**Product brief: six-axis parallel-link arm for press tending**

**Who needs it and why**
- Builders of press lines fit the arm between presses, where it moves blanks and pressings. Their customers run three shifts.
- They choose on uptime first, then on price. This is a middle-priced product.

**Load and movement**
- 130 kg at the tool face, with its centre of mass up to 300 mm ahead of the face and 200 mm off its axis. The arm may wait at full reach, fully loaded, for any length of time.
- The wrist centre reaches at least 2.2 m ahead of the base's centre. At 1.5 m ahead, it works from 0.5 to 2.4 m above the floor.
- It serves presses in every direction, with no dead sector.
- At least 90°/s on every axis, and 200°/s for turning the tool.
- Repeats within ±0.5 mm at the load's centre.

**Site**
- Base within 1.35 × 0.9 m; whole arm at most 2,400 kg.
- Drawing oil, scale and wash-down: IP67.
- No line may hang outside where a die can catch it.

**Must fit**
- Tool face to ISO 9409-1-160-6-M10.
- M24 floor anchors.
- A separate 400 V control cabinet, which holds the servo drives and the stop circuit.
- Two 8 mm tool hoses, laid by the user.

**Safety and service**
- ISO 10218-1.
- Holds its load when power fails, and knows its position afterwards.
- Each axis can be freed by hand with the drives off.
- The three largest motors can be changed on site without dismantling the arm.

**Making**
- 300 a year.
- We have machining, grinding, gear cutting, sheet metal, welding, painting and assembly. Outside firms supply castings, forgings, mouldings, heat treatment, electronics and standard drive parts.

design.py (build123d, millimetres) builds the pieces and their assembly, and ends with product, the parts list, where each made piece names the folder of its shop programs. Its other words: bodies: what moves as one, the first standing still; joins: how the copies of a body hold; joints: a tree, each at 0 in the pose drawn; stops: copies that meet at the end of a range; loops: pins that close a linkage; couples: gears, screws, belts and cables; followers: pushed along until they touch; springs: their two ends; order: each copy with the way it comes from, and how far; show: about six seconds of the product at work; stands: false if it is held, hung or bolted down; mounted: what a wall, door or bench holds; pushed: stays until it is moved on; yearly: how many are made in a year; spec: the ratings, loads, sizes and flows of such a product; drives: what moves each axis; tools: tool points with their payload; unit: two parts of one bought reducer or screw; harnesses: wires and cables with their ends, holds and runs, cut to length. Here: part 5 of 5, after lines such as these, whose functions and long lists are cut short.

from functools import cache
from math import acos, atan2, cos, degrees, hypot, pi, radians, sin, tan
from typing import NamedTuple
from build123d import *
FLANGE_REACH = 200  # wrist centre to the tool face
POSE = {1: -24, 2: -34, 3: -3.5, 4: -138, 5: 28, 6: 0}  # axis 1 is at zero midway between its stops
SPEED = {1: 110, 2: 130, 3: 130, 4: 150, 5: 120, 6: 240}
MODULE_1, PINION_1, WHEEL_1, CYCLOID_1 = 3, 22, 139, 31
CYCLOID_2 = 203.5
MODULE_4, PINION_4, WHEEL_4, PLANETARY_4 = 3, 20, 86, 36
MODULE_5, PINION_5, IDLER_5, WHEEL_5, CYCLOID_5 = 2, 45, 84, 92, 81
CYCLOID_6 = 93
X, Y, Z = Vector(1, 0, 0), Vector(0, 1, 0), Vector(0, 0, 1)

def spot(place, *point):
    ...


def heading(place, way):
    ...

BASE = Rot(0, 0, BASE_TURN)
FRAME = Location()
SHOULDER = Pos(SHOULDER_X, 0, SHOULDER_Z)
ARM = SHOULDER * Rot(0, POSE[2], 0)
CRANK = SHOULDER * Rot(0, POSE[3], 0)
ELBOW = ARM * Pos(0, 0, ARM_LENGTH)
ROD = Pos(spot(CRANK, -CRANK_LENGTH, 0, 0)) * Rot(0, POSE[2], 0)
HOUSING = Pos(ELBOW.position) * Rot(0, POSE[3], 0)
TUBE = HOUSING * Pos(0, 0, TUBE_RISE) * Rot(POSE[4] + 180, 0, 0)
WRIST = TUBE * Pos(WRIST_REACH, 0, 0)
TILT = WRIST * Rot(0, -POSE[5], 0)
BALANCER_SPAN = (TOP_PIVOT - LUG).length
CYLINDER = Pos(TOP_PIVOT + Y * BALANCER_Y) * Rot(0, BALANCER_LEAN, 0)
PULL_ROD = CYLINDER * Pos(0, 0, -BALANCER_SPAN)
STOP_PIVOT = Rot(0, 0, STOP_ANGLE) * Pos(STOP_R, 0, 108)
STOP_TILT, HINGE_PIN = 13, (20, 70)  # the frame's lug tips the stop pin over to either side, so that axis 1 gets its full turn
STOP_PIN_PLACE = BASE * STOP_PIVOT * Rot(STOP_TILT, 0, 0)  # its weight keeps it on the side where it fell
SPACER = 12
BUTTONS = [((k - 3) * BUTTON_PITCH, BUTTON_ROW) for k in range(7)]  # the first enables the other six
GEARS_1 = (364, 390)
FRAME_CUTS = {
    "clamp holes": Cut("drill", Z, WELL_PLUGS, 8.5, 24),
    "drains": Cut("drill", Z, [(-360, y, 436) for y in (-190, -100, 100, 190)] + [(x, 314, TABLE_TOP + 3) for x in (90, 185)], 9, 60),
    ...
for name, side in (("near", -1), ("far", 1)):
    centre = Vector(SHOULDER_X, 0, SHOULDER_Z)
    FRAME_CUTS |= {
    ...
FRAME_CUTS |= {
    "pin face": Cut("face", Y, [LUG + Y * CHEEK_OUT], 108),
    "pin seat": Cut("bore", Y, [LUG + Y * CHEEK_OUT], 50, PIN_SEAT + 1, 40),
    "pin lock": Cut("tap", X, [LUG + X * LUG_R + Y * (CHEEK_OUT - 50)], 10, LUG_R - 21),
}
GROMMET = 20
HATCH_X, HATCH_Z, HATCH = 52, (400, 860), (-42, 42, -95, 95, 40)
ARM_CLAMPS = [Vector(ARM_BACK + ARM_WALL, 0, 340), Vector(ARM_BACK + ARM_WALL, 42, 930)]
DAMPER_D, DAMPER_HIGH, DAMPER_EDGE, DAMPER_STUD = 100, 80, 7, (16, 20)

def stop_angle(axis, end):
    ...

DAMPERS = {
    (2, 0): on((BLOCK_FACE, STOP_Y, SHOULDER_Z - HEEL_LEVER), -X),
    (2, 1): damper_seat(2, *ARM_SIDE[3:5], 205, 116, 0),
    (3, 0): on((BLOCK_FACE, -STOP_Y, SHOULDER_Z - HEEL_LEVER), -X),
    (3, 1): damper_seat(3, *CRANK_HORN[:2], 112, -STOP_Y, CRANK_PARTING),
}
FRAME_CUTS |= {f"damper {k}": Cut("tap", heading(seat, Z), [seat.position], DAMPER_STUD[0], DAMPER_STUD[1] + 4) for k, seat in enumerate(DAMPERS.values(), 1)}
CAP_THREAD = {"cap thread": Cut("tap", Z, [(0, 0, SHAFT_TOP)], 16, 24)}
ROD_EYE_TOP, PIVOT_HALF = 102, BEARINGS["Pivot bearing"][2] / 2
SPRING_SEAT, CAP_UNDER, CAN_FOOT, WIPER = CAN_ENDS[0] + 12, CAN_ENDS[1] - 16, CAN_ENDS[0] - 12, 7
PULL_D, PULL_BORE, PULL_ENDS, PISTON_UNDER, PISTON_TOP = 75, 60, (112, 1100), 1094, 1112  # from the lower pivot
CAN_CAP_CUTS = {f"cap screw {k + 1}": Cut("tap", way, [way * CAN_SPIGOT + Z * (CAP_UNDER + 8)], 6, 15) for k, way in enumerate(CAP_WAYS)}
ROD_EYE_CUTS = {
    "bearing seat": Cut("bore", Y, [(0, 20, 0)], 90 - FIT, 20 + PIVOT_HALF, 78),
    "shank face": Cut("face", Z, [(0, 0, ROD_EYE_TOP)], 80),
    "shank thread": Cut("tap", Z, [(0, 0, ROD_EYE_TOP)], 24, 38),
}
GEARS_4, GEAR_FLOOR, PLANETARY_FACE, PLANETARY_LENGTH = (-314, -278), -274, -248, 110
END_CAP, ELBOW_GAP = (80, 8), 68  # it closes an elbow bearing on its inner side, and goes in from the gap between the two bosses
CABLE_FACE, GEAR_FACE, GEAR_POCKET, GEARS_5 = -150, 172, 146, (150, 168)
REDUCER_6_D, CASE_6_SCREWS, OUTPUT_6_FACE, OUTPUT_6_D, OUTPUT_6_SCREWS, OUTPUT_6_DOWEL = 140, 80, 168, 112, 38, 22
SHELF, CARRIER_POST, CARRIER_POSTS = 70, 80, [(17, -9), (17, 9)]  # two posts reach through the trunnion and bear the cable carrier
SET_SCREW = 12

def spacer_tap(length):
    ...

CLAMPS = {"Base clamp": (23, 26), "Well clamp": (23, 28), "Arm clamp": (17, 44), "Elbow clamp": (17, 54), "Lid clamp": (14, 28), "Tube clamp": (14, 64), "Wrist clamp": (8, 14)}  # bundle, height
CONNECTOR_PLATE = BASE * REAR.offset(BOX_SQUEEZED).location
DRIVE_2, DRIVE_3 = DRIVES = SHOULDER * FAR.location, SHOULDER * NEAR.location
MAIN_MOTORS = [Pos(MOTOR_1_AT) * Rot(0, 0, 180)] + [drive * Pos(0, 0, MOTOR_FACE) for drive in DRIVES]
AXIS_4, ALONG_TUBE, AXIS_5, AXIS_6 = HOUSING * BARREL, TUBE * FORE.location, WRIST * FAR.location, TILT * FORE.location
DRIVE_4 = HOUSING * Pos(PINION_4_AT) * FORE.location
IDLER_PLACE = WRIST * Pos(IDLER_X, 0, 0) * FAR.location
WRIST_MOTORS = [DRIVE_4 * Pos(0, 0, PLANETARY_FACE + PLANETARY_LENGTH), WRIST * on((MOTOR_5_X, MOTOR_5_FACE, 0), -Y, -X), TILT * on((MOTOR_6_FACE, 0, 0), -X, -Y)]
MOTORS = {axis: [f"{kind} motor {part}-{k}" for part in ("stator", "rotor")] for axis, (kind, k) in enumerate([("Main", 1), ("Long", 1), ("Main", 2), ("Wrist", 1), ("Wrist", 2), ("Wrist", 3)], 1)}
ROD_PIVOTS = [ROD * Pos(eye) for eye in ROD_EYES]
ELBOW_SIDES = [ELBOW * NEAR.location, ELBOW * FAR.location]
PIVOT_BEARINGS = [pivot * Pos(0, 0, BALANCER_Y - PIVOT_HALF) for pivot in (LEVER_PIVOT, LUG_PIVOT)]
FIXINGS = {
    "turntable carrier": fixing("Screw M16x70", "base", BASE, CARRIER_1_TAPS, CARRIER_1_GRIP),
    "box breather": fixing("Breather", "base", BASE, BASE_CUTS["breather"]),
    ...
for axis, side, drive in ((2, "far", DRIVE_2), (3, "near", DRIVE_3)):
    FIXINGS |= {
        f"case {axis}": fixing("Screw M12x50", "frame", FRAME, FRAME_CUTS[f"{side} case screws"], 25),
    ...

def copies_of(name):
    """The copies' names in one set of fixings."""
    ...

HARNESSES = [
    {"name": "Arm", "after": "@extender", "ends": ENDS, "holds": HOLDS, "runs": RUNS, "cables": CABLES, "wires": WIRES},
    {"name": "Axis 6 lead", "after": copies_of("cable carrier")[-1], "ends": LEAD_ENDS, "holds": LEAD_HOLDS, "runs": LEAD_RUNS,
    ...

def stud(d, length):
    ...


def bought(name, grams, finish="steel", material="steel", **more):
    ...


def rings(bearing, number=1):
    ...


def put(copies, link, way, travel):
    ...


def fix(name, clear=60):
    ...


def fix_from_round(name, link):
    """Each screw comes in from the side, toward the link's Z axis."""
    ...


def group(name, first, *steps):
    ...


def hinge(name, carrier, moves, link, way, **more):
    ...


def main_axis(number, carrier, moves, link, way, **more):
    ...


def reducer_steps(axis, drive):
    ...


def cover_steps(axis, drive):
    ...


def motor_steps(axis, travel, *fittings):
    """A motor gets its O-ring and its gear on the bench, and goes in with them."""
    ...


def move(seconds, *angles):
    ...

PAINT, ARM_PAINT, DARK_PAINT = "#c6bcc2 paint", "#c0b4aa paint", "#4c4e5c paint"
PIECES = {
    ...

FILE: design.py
    **{name: bought(f"hinged rubber-lined cable clamp {d} mm on an M8 stud, {height} high", d + height, "zinc steel", threads=stud(8, 9)) for name, (d, height) in CLAMPS.items()},
    **{one.piece: {"bought": one.piece.replace("Button screw", "ISO7380").replace("Sunk screw", "ISO10642").replace("Screw", "ISO4762")} for one in FIXINGS.values() if "crew M" in one.piece},
    "Set screw": {"bought": f"ISO4026 M10x{SET_SCREW}"},
    "Dowel": {"bought": "ISO2338 8x20"},
    "Calibration pin": {"bought": "ISO2338 16x50"},
    "Lever dowel": {"bought": "ISO2338 8x60"},
    "Hinge pin": bought(f"slotted spring pin ISO 8752, {HINGE_PIN[0]} x {HINGE_PIN[1]}", 105, "blackened steel", "spring steel"),
    "Breather": bought("breather and drain plug M12 with membrane, IP67", 12, "nickel", "brass", threads=stud(12, 10)),
    "Rod wiper": bought(f"metal-cased rod wiper {PULL_D} x 85 x {WIPER}", 22, "black rubber", "rubber NBR"),
    "Damper": bought(f"polyurethane stop buffer {DAMPER_D} x {DAMPER_HIGH}, 95 Shore A, on a steel plate with M{DAMPER_STUD[0]} stud", 1000, "black plastic", "TPU", threads=stud(*DAMPER_STUD)),
    "Oil plug": bought("screw plug M20 with collar and sealing ring", 65, PAINT, threads=stud(20, 12)),
    "Sealing plug": bought("headless screw plug M12 with sealant-coated thread", 7, "zinc steel", threads=stud(12, 10)),
    "End cap": bought(f"rubber-covered sealing end cap {END_CAP[0]} x {END_CAP[1]}", 45, "black rubber", "rubber NBR"),
    "Buffer": bought("polyurethane stop buffer 40 x 26 with M10 stud", 55, "light grey plastic", "TPU", threads=stud(10, 10)),
    "Spacer": bought(f"hexagon spacer M4 x {SPACER}, male and female", 4, "brass", "brass", threads=stud(4, 6) + spacer_tap(SPACER).threads()),
    "Carrier post": bought(f"hexagon spacer M4 x {CARRIER_POST}, male and female", 24, "zinc steel", threads=stud(4, 6) + spacer_tap(CARRIER_POST).threads()),
    "Grommet": bought(f"slit push-in cable grommet for a {GROMMET} mm hole, with a membrane for cables to 13 mm", 4, "black rubber", "rubber NBR"),
    "Power socket": bought("heavy-duty bulkhead socket, size 24B, six modules of 5 crimp contacts and an earth contact, 400 V 40 A, IP67", 380, "grey paint", "aluminium"),
    "Signal socket": bought("M23 flange socket, 12 poles, IP67", 70, "nickel", "brass"),
    "Button boot": bought("sealing boot with plunger for a 10 mm hole", 1, "black rubber", "silicone"),
    "Battery": bought("lithium battery pack 3.6 V 17 Ah, fused, in its holder", 140, "black plastic", "ABS"),
}
PIECES["Sunk screw M5x16"]["finish"] = PAINT
PIECES["Lifting stud"]["threads"] = [{**stud(24, 32)[0], "from": [0, 0, -7]}]
PIECES["Elbow cap"]["threads"] = [{**stud(16, 20)[0], "from": [0, 0, -5]}]
for name, face, way in (("Rod plug", ROD_EYE_TOP, -1), ("Balancer cap", -ROD_EYE_TOP, 1)):
    PIECES[name]["threads"] = [{**stud(24, 0)[0], "from": [0, 0, face + way * 7], "to": [0, 0, face + way * 33]}]
PIECES["Frame"]["threads"] = FRAME_CUTS["stud"].threads()
PIECES["Elbow shaft"]["threads"] = CAP_THREAD["cap thread"].threads()
PIECES["Rod eye"]["threads"] = ROD_EYE_CUTS["shank thread"].threads()

BODIES = {
    "base": ["Base-1"],
    "stop pin": ["Stop pin-1"],
    "frame": ["Frame-1", "Turntable case-1", "Turntable O-ring-1", "Sleeve seal-1", "Cable hood-1", "Lifting stud-1", "Calibration pin-1", "Balancer pin-1", "Pivot bearing inner-2", "End washer-2",
              "Well clamp-1", "Arm clamp-1", "Motor O-ring-1", "Main motor stator-1", "Main motor stator-2", "Long motor stator-1", *[f"Damper-{k + 1}" for k in range(len(DAMPERS))],
              *[f"{name}-{k}" for name in ("Shoulder case", "Shoulder O-ring", "Lid O-ring", "Reducer lid", "Input seal", "Shoulder cover") for k in (1, 2)], *[f"Port O-ring-{k + 1}" for k in range(6)],
              *[f"Grommet-{k + 1}" for k in range(4)], "Short lead guard-1", "Lead guard-1", "Lead guard-2"],
    "centre gear": ["Turntable centre gear-1"],
    "rotor 1": ["Main motor rotor-1", "Axis 1 pinion-1"],
    "rotor 2": ["Long motor rotor-1", "Shoulder input gear-1"],
    "rotor 3": ["Main motor rotor-2", "Shoulder input gear-2"],
    "lower arm": ["Lower arm-1", "Shoulder carrier-1", "Crank bearing outer-1", "Arm hatch-1", "Arm hatch-2", "Buffer-1", "Arm clamp-2", "Arm clamp-3", "Elbow shaft-1", "Elbow cap-1",
                  "Balancer shaft-1", "Balancer lever-1", "Lever dowel-1", "Lever pin-1", "Elbow bearing inner-1", "Elbow bearing inner-2", "Elbow shim-1", "Elbow shim-2", "Pivot bearing inner-1", "End washer-1",
                  "Inner output O-ring-1", "Outer output O-ring-1"],
    "crank": ["Crank-1", "Shoulder carrier-2", "Crank bearing inner-1", "Rod pin-1", "Rod bearing inner-1", "Thrust washer-1", "Cover washer-1", "Inner output O-ring-2", "Outer output O-ring-2"],
    "parallel rod": ["Parallel rod-1", "Rod bearing outer-1", "Rod bearing outer-2"],
    "balancer": ["Balancer tube-1", "Balancer end wall-1", "Rod wiper-1", "Rod eye-2", "Balancer cap-1", "Guide tube-1", "Guide bush-1", "Guide ring-1", "Outer spring-1", "Inner spring-1", "Pivot bearing outer-1"],
    "piston": ["Piston-1", "Piston bush-1", "Pull rod-1", "Rod plug-1", "Rod eye-1", "Pivot bearing outer-2"],
    "upper arm": ["Arm housing-1", "Front hatch-1", "Gear lid-1", "Rear cover-1", "Seal ring-1", "Front seal-1", "Rear seal-1", "Front bearing outer-1", "Rear bearing outer-1", "Elbow bearing outer-1",
                  "Elbow bearing outer-2", "Elbow seal-1", "Elbow seal-2", "Rod pin-2", "Rod bearing inner-2", "Thrust washer-2", "Cover washer-2", "Planetary case-1", "Wrist motor stator-1",
                  "Elbow clamp-1", "Lid clamp-1", "Gear lid gasket-1", "End cap-1", "End cap-2", "Wrist O-ring-1", "Wrist O-ring-4", "Barrel O-ring-1", "Wrist motor sockets-1"],
    "rotor 4": ["Wrist motor rotor-1", "Planetary sun-1"],
    "pinion 4": ["Planetary carrier-1", "Axis 4 pinion-1"],
    "tube": ["Arm tube-1", "Axis 4 wheel-1", "Front bearing inner-1", "Rear bearing inner-1", "Arm extender-1", "Cable guard-1", "Tube clamp-1", "Wrist housing-1", "Wrist cable cover-1",
             "Wrist gear cover-1", "Wrist motor stator-2", "Idler pin-1", "Idler bearing inner-1", "Tilt case-1", "Wrist trunnion-1", "Tilt bearing inner-1", "Wrist clamp-1",
             "Wrist clamp-2", "Wrist clamp-3", "Wrist motor sockets-2", "Wheel O-ring-1", "Wheel shim-1", "Gear cover gasket-1", "Cable cover gasket-1", "Wrist O-ring-2", "Tilt O-ring-1"],
    "rotor 5": ["Wrist motor rotor-2", "Axis 5 pinion-1"],
    "idler 5": ["Axis 5 idler-1", "Idler bearing outer-1"],
    "wheel 5": ["Tilt input shaft-1", "Axis 5 wheel-1"],
    "tilt": ["Tilt housing-1", "Tilt carrier-1", "Tilt bearing outer-1", "Motor cap-1", "Wrist motor stator-3", "Flange case-1", "Wrist O-ring-3", "Flange O-ring-1",
             "Tilt output O-ring-1", "Wrist motor sockets-3", "Carrier post-1", "Carrier post-2", "Cable carrier-1"],
    "rotor 6": ["Wrist motor rotor-3", "Flange input gear-1"],
    "flange": ["Flange carrier-1", "Tool flange-1"],
}
for name, one in FIXINGS.items():
    BODIES[one.body] += copies_of(name)

PRESSED = {
    "Base-1": ["Hinge pin-1", "Cable sleeve-1", "Tunnel seal-1"],
    "Cable sleeve-1": ["Sleeve O-ring-1"],
    "Connector plate-1": [f"Button boot-{k + 1}" for k in range(len(BUTTONS))],
    "Frame-1": ["Sleeve seal-1", "Calibration pin-1", "Balancer pin-1"],
    "Reducer lid-1": ["Input seal-1"],
    "Reducer lid-2": ["Input seal-2"],
    "Shoulder cover-1": ["Grommet-1", "Grommet-2"],
    "Shoulder cover-2": ["Grommet-3", "Grommet-4"],
    "Main motor rotor-1": ["Axis 1 pinion-1"],
    "Long motor rotor-1": ["Shoulder input gear-1"],
    "Main motor rotor-2": ["Shoulder input gear-2"],
    "Lower arm-1": ["Lever dowel-1"],
    "Crank-1": ["Crank bearing inner-1", "Rod pin-1"],
    "Parallel rod-1": ["Rod bearing outer-1", "Rod bearing outer-2"],
    "Rod pin-1": ["Rod bearing inner-1"],
    "Rod pin-2": ["Rod bearing inner-2"],
    "Elbow shaft-1": ["Elbow bearing inner-1"],
    "Balancer shaft-1": ["Elbow bearing inner-2"],
    "Lever pin-1": ["Pivot bearing inner-1"],
    "Balancer pin-1": ["Pivot bearing inner-2"],
    "Rod eye-2": ["Pivot bearing outer-1"],
    "Rod eye-1": ["Pivot bearing outer-2"],
    "Balancer end wall-1": ["Guide ring-1", "Rod wiper-1"],
    "Piston-1": ["Piston bush-1"],
    "Arm housing-1": ["Elbow bearing outer-1", "Elbow bearing outer-2", "Elbow seal-1", "Elbow seal-2", "End cap-1", "End cap-2", "Front bearing outer-1", "Rear bearing outer-1", "Rod pin-2", *copies_of("lid dowels")],
    "Seal ring-1": ["Front seal-1", "Barrel O-ring-1"],
    "Gear lid-1": ["Rear seal-1"],
    "Wrist motor rotor-1": ["Planetary sun-1"],
    "Planetary carrier-1": ["Axis 4 pinion-1"],
    "Arm tube-1": ["Front bearing inner-1", "Rear bearing inner-1", "Wheel O-ring-1", *copies_of("wheel dowel"), *copies_of("collar dowel"), *copies_of("gauge pin")],
    "Arm extender-1": copies_of("wrist dowel"),
    "Wrist housing-1": ["Idler pin-1"],
    "Idler pin-1": ["Idler bearing inner-1"],
    "Axis 5 idler-1": ["Idler bearing outer-1"],
    "Wrist motor rotor-2": ["Axis 5 pinion-1"],
    "Tilt input shaft-1": ["Axis 5 wheel-1"],
    "Wrist trunnion-1": ["Tilt bearing inner-1"],
    "Tilt housing-1": ["Tilt bearing outer-1"],
    "Wrist motor rotor-3": ["Flange input gear-1"],
    "Flange carrier-1": copies_of("flange dowel"),
}
WELDED = [("Balancer end wall-1", "Balancer tube-1"), ("Lever pin-1", "Balancer lever-1"), ("Guide tube-1", "Balancer cap-1"), ("Piston-1", "Pull rod-1"), ("Rod plug-1", "Pull rod-1")]  # MAG
BONDED = [("Guide bush-1", "Guide tube-1")]  # retaining compound

ORDER = [
    group("reducer 1", ["Turntable carrier-1", "Turntable case-1", "Turntable centre gear-1"], put("Carrier O-ring-1", BASE, -Z, 30), put("Turntable O-ring-1", BASE, Z, 200)),
    group("frame", "Frame-1", put("@reducer 1", FRAME, -Z, 200), fix("frame", 100)),
    group("cable sleeve", "Cable sleeve-1", put("Sleeve O-ring-1", BASE, -Z, 20)),
    group("foot", "Base-1", put("@cable sleeve", BASE, Z, 60), fix("turntable drain"), put("Stop pin-1", STOP_PIN_PLACE, Z, 100), put("Hinge pin-1", BASE * STOP_PIVOT, X, 90),
          put("@frame", BASE, Z, 300), fix("turntable carrier", 100)),  # in a turning stand
    {"put": ["@foot"]},
    put(["Base clamp-1", "Battery-1", "Spacer-1", "Spacer-2", "Spacer-3", "Spacer-4"], BASE, Z, 200), fix("battery"), fix("earth"), fix("box breather"),
    put("Measurement board-1", BASE, Z, 200), fix("measurement board"),
    group("connector plate", "Connector plate-1", put(["Power socket-1", "Signal socket-1", *PRESSED["Connector plate-1"]], CONNECTOR_PLATE, Z, 40), fix("sockets"),
          put("Button guard-1", CONNECTOR_PLATE, Z, 30), fix("button guard"),
          put(["Spacer-5", "Spacer-6", "Spacer-7", "Spacer-8"], CONNECTOR_PLATE, -Z, 30), put("Brake board-1", CONNECTOR_PLATE, -Z, 30), fix("brake board")),
    put("Plate gasket-1", CONNECTOR_PLATE, Z, 30), put("@connector plate", CONNECTOR_PLATE, Z, 60), fix("connector plate"),
    put(["Sleeve seal-1", "Well clamp-1", "Calibration pin-1"], FRAME, Z, 60), put("Arm clamp-1", FRAME, X, 30), fix("turntable plugs"),
    put("Lifting stud-1", FRAME, -Y, 60), put("Balancer pin-1", FRAME, Y, 100), fix("balancer pin"),
    *[put(f"Damper-{k}", seat, Z, 30) for k, seat in enumerate(DAMPERS.values(), 1)],
    *motor_steps(1, 150, "Motor O-ring-1", "Axis 1 pinion-1"),
    *reducer_steps(2, DRIVE_2),
    group("crank", "Crank-1", put(rings("Crank bearing"), ARM, Y, 60)),
    group("arm and crank", "Lower arm-1", put("Buffer-1", ARM, -X, 30),
          *[{"put": [f"Arm clamp-{k}"], "path": [heading(ARM, X * 65), heading(ARM, Z * (z - clamp.Z)), Y * 220]} for k, clamp, z in zip((2, 3), ARM_CLAMPS, HATCH_Z)],
          put("@crank", ARM, -Y, 60)),
    {"put": ["@arm and crank"], "path": [Y * -12, heading(ARM, Z * 700)]}, fix("output 2"),
    *reducer_steps(3, DRIVE_3), fix("output 3"), *cover_steps(2, DRIVE_2), *cover_steps(3, DRIVE_3),
    group("reducer 4", ["Planetary case-1", "Planetary carrier-1"], put("Wrist O-ring-4", HOUSING, -X, 80), put("Axis 4 pinion-1", HOUSING, -X, 60)),
    group("seal ring", "Seal ring-1", put("Barrel O-ring-1", HOUSING, -X, 20), put("Front seal-1", HOUSING, X, 30)),
    group("upper arm", "Arm housing-1",
          put(rings("Elbow bearing", 1), HOUSING, -Y, 60), put("Elbow seal-1", HOUSING, -Y, 30), put(rings("Elbow bearing", 2), HOUSING, Y, 60), put("Elbow seal-2", HOUSING, Y, 30),
          put("@reducer 4", HOUSING, X, 450), *motor_steps(4, 400, "Wrist O-ring-1", "Planetary sun-1"),
          {"put": ["Elbow clamp-1"], "path": [Y * -12, heading(HOUSING, X * 150)]},
          put(rings("Front bearing"), HOUSING, X, 60), put("@seal ring", HOUSING, X, 30), fix("seal ring"), put("Arm tube-1", HOUSING, X, 450), fix("gauge pin", 30),
          put(rings("Rear bearing"), HOUSING, -X, 90), fix("wheel dowel"), put("Wheel shim-1", HOUSING, -X, 50), put("Wheel O-ring-1", HOUSING, -X, 50), put("Axis 4 wheel-1", HOUSING, -X, 70), fix("wheel 4"),
          fix("lid dowels"), put("Gear lid gasket-1", HOUSING, -X, 30), put("Gear lid-1", HOUSING, -X, 30), fix("gear lid"), put(["Rear seal-1", "Lid clamp-1"], HOUSING, -X, 30),
          fix("gear case plug"), fix("vent plug"), fix("gear case drain")),
    put("@upper arm", FRAME, Z, 250), put("Elbow shim-1", ARM, -Y, 20), put("Elbow shim-2", ARM, Y, 20),
    put("Elbow shaft-1", ARM, -Y, 130), put("Balancer shaft-1", ARM, Y, 130),  # the anvil of a C-frame press backs each inner ring, through the open seat of its end cap
    fix("near shaft"), put("Elbow cap-1", ARM, -Y, 40),
    group("lever", "Balancer lever-1", put("Lever pin-1", ARM, Y, 40)), put("Lever dowel-1", ARM, Y, 60), put("@lever", ARM, Y, 60), fix("far shaft"),
    *[{"put": [f"End cap-{k}"], "path": [heading(side, Z * -40), heading(ARM, X * -200)]} for k, side in enumerate(ELBOW_SIDES, 1)],
    group("parallel rod", "Parallel rod-1", put(rings("Rod bearing", 1), ROD, Y, 60), put(rings("Rod bearing", 2), ROD, Y, 60),
          put(["Thrust washer-1", "Thrust washer-2"], ROD, -Y, 30), put(["Cover washer-1", "Cover washer-2"], ROD, Y, 30)),
    put("@parallel rod", CRANK, -X, 200), put(["Rod pin-1", "Rod pin-2"], ROD, Y, 190), fix("crank pin"), fix("tail pin"),
    group("extender", "Arm extender-1", {"put": ["Tube clamp-1"], "path": [heading(TUBE, Y * 12), heading(TUBE, X * 130)]}),
    fix("collar dowel"), put("@extender", TUBE, X, 30), *fix_from_round("collar", ALONG_TUBE), fix("wrist dowel"),
    group("reducer 6", ["Flange case-1", "Flange carrier-1"], put("Flange O-ring-1", TILT, -X, 20)),
    group("reducer 5", ["Tilt case-1", "Tilt carrier-1", "Tilt input shaft-1"], put(["Tilt O-ring-1", "Tilt output O-ring-1"], WRIST, -Y, 70)),
    group("tilt housing", "Tilt housing-1", put(rings("Tilt bearing"), TILT, -Y, 30), put("@reducer 6", TILT, X, 60), fix("case 6"), fix("axis 6 plug"),
          *motor_steps(6, 250, "Wrist O-ring-3", "Flange input gear-1"), put("Motor cap-1", TILT, -X, 80), fix("motor cap"), fix("flange dowel"), put("Tool flange-1", TILT, X, 40), fix("tool flange")),
    group("wrist", "Wrist housing-1", *motor_steps(5, 350, "Wrist O-ring-2"), put("@tilt housing", TILT, X, 350),
          put("@reducer 5", WRIST, Y, 120), fix("case 5"), fix("output 5"), put(["Wrist trunnion-1", "Wrist clamp-1", "Wrist clamp-2", "Wrist clamp-3"], WRIST, -Y, 70), fix("trunnion"),
          put(["Carrier post-1", "Carrier post-2"], WRIST, -Y, 100), put("Cable carrier-1", WRIST, -Y, 20), fix("cable carrier"),
          put(["Idler pin-1", "Axis 5 pinion-1", "Axis 5 wheel-1"], WRIST, Y, 60), put("Axis 5 idler-1", WRIST, Y, 40), put(rings("Idler bearing"), WRIST, Y, 40),
          put("Gear cover gasket-1", WRIST, Y, 20), put("Wrist gear cover-1", WRIST, Y, 20), fix("gear cover"), fix("wrist plug")),
    put("@wrist", TUBE, X, 40), *fix_from_round("wrist", ALONG_TUBE), put("Cable guard-1", TUBE, -Y, 60), fix("guard"),
    *motor_steps(2, 180, "Shoulder input gear-1"), *motor_steps(3, 180, "Shoulder input gear-2"),
    put("Short lead guard-1", MAIN_MOTORS[0], -Y, 80), fix("lead guard 1", 350), put("Lead guard-1", MAIN_MOTORS[1], -Y, 80), fix("lead guard 2"), put("Lead guard-2", MAIN_MOTORS[2], -Y, 80), fix("lead guard 3"),
    put("Cable hood-1", FRAME, Z, 80), fix("hood", 350), {"put": ["Tunnel seal-1"], "path": [heading(BASE, way) for way in (X * -90, Z * 66, X * -110, Z * 150)]},
    put("Cover gasket-1", BASE, Z, 40), put("Base cover-1", BASE, Z, 60), fix("base cover"),
    put(["Arm hatch-1", "Arm hatch-2"], ARM, Y, 20), fix("hatches"), {"put": ["Front hatch-1"], "path": [heading(HOUSING, X * 3), heading(HOUSING, Vector(60, 0, -20))]}, fix("front hatch"),
    put("Rear cover-1", HOUSING, -X, 60), fix("rear cover"), fix("rear breather"), put("Cable cover gasket-1", WRIST, -Y, 50), put("Wrist cable cover-1", WRIST, -Y, 50), fix("cable cover"),
    group("can", "Balancer tube-1", put("Balancer end wall-1", CYLINDER, -Z, 30)),
    group("piston", "Pull rod-1", put("Piston-1", CYLINDER, Z, 30), put("Rod plug-1", CYLINDER, -Z, 40)),
    group("guided piston", "Balancer cap-1", put("Guide tube-1", CYLINDER, -Z, 30), put("Piston bush-1", CYLINDER, -Z, 300), put("Guide bush-1", CYLINDER, -Z, 50), put("@piston", CYLINDER, -Z, 300)),
    group("balancer", "@can", put("Guide ring-1", CYLINDER, -Z, 40), put("Outer spring-1", CYLINDER, Z, 1000), put("Inner spring-1", CYLINDER, Z, 1000), put("@guided piston", CYLINDER, Z, 1700),
          *[fix(name) for name in CAN_CAP_CUTS], put("Rod wiper-1", CYLINDER, -Z, 700), put("Rod eye-1", CYLINDER, -Z, 40), put("Rod eye-2", CYLINDER, Z, 40),
          put(rings("Pivot bearing", 1), ARM, Y, 50), put(rings("Pivot bearing", 2), ARM, Y, 50)),
    put("@balancer", ARM, Y, 100), put(["End washer-1", "End washer-2"], ARM, Y, 20), fix("upper end washer"), fix("lower end washer"), fix("can breathers", 14),
]

# Rated and peak: the reducer's limit, or motor times ratio times 85% (90% on axis 4, which has no cycloidal stage), whichever is less.
# At full stretch, weight and payload ask 9400 of axis 2 and 4400 of axis 3, which takes the upper arm's moment through the rod; both hold that without end.
# The balancer's lug stands ahead of the shoulder, so its springs, 0.3 to 2.8 kN, unload axis 2 while the arm leans back, and add nothing at full stretch.
TORQUE = {1: (4900, 12000), 2: (9800, 24500), 3: (6900, 19000), 4: (1040, 2400), 5: (1040, 2400), 6: (530, 1400)}

product = {
    "name": "Six-axis parallel-link industrial robot, 130 kg",
    "yearly": 300,
    "pieces": PIECES,
    "bodies": BODIES,
    "joins": [[copy, seat, "press"] for seat, copies in PRESSED.items() for copy in copies] + [[*pair, "weld"] for pair in WELDED] + [[*pair, "glue"] for pair in BONDED],
    "joints": [  # the controller ends the ranges; behind them stand the stops
        main_axis(1, "base", "frame", FRAME, Z),
        hinge("stop pin", "base", "stop pin", BASE * STOP_PIVOT, X, range=[-2 * STOP_TILT, 0]),
        main_axis(2, "frame", "lower arm", SHOULDER, Y, after={"axis 3": 20 - POSE[3]}),  # the controller keeps 20 to 160 degrees between the arms
        main_axis(3, "frame", "crank", SHOULDER, Y, after={"axis 2": 50 - POSE[2]}),  # beyond 107 degrees the wrist comes to the base, and the controller has to keep it off
        hinge("elbow", "lower arm", "upper arm", ELBOW, Y),
        hinge("rod pivot", "crank", "parallel rod", ROD, Y),
        hinge("balancer pivot", "lower arm", "balancer", PIVOT_BEARINGS[0], Z),
        {"name": "balancer stroke", "type": "slide", "on": "balancer", "moves": "piston", "at": spot(CYLINDER, 0, 0, SPRING_SEAT), "axis": heading(CYLINDER, Z),
         "range": [-57, BALANCER_SPAN - PISTON_TOP + CAP_UNDER]},
        main_axis(4, "upper arm", "tube", TUBE, X),
        main_axis(5, "tube", "tilt", WRIST, -Y),
        main_axis(6, "tilt", "flange", TILT * Pos(OUTPUT_6_FACE, 0, 0), X),
        hinge("centre gear", "frame", "centre gear", Pos(0, 0, GEARS_1[0]), Z),
        *[hinge(f"rotor {k}", "frame", f"rotor {k}", place, way) for k, place, way in zip((1, 2, 3), MAIN_MOTORS, (Z, Z, -Z))],
        hinge("pinion 4", "upper arm", "pinion 4", DRIVE_4 * Pos(0, 0, PLANETARY_FACE), Z),
        hinge("wheel 5", "tube", "wheel 5", AXIS_5 * Pos(0, 0, GEARS_5[0]), -Z),
        hinge("idler 5", "tube", "idler 5", IDLER_PLACE * Pos(0, 0, GEARS_5[0]), -Z),
        *[hinge(f"rotor {k}", body, f"rotor {k}", place, way) for k, body, place, way in zip((4, 5, 6), ("upper arm", "tube", "tilt"), WRIST_MOTORS, (Z, Z, -Z))],
    ],
    "stops": [
        *[{"joint": "stop pin", "at": at, "between": ["Stop pin-1", "Base-1"]} for at in (-2 * STOP_TILT, 0)],
        *[{"joint": f"axis {axis}", "at": stop_angle(axis, end) - POSE[axis], "between": [{2: "Lower arm-1", 3: "Crank-1"}[axis], f"Damper-{k}"]} for k, (axis, end) in enumerate(DAMPERS, 1)],
    ],
    "followers": [{"joint": "stop pin", "between": ["Stop pin-1", "Frame-1"], "pushed": True}],
    "loops": [
        {"between": ["parallel rod", "upper arm"], "at": ROD_PIVOTS[1].position, "axis": Y},
        {"between": ["piston", "frame"], "at": PULL_ROD.position, "axis": Y},
    ],
    "couples": [
        {"follows": "centre gear", "drive": "axis 1", "ratio": -CYCLOID_1, "between": ["Turntable centre gear-1", "Turntable carrier-1"], "unit": True},
        {"follows": "rotor 1", "drive": "centre gear", "ratio": -WHEEL_1 / PINION_1, "between": ["Axis 1 pinion-1", "Turntable centre gear-1"]},
        {"follows": "rotor 2", "drive": "axis 2", "ratio": CYCLOID_2, "between": ["Shoulder input gear-1", "Shoulder carrier-1"], "unit": True},
        {"follows": "rotor 3", "drive": "axis 3", "ratio": CYCLOID_2, "between": ["Shoulder input gear-2", "Shoulder carrier-2"], "unit": True},
        {"follows": "pinion 4", "drive": "axis 4", "ratio": -WHEEL_4 / PINION_4, "between": ["Axis 4 pinion-1", "Axis 4 wheel-1"]},
        {"follows": "rotor 4", "drive": "pinion 4", "ratio": PLANETARY_4, "between": ["Planetary sun-1", "Planetary carrier-1"], "unit": True},
        {"follows": "wheel 5", "drive": "axis 5", "ratio": CYCLOID_5, "between": ["Tilt input shaft-1", "Tilt carrier-1"], "unit": True},
        {"follows": "idler 5", "drive": "wheel 5", "ratio": -WHEEL_5 / IDLER_5, "between": ["Axis 5 idler-1", "Axis 5 wheel-1"]},
        {"follows": "rotor 5", "drive": "idler 5", "ratio": -IDLER_5 / PINION_5, "between": ["Axis 5 pinion-1", "Axis 5 idler-1"]},
        {"follows": "rotor 6", "drive": "axis 6", "ratio": CYCLOID_6, "between": ["Flange input gear-1", "Flange carrier-1"], "unit": True},
    ],
    "springs": [{"copy": copy, "from": ["balancer", spot(CYLINDER, 0, 0, SPRING_SEAT)], "to": ["piston", spot(PULL_ROD, 0, 0, PISTON_UNDER)]} for copy in ("Outer spring-1", "Inner spring-1")],
    "drives": [{"joint": f"axis {k}", "by": MOTORS[k], "rated": rated, "peak": peak, "speed": SPEED[k], "brake": True} for k, (rated, peak) in TORQUE.items()],
    "tools": [{"on": "Tool flange-1", "at": spot(TILT, FLANGE_REACH, 0, 0), "payload_kg": 130}],
    "harnesses": HARNESSES,
    "order": ORDER,
    "show": [
        move(1.3, -40, 20, 15, 0, 75, -40),
        move(0.9, -55, 52, 32, 0, 58, -55),
        move(1.0, 0, 5, 12, 0, 78, 90),
        move(1.2, 130, 52, 32, 0, 58, 260),
        move(1.6, *POSE.values()),
    ],
    "stands": False,
    "mounted": ["Base-1"],
    # IP67 holds for the motors, the gear cases, the box of the boards and every plug outside it; the cable ways are open at the tube's windows and drained
    "spec": {"grams": 2115000, "volts": 400, "watts": 3900, "ip": 67, "mates": [["Tool flange-1", "PCD 160"]]},
}
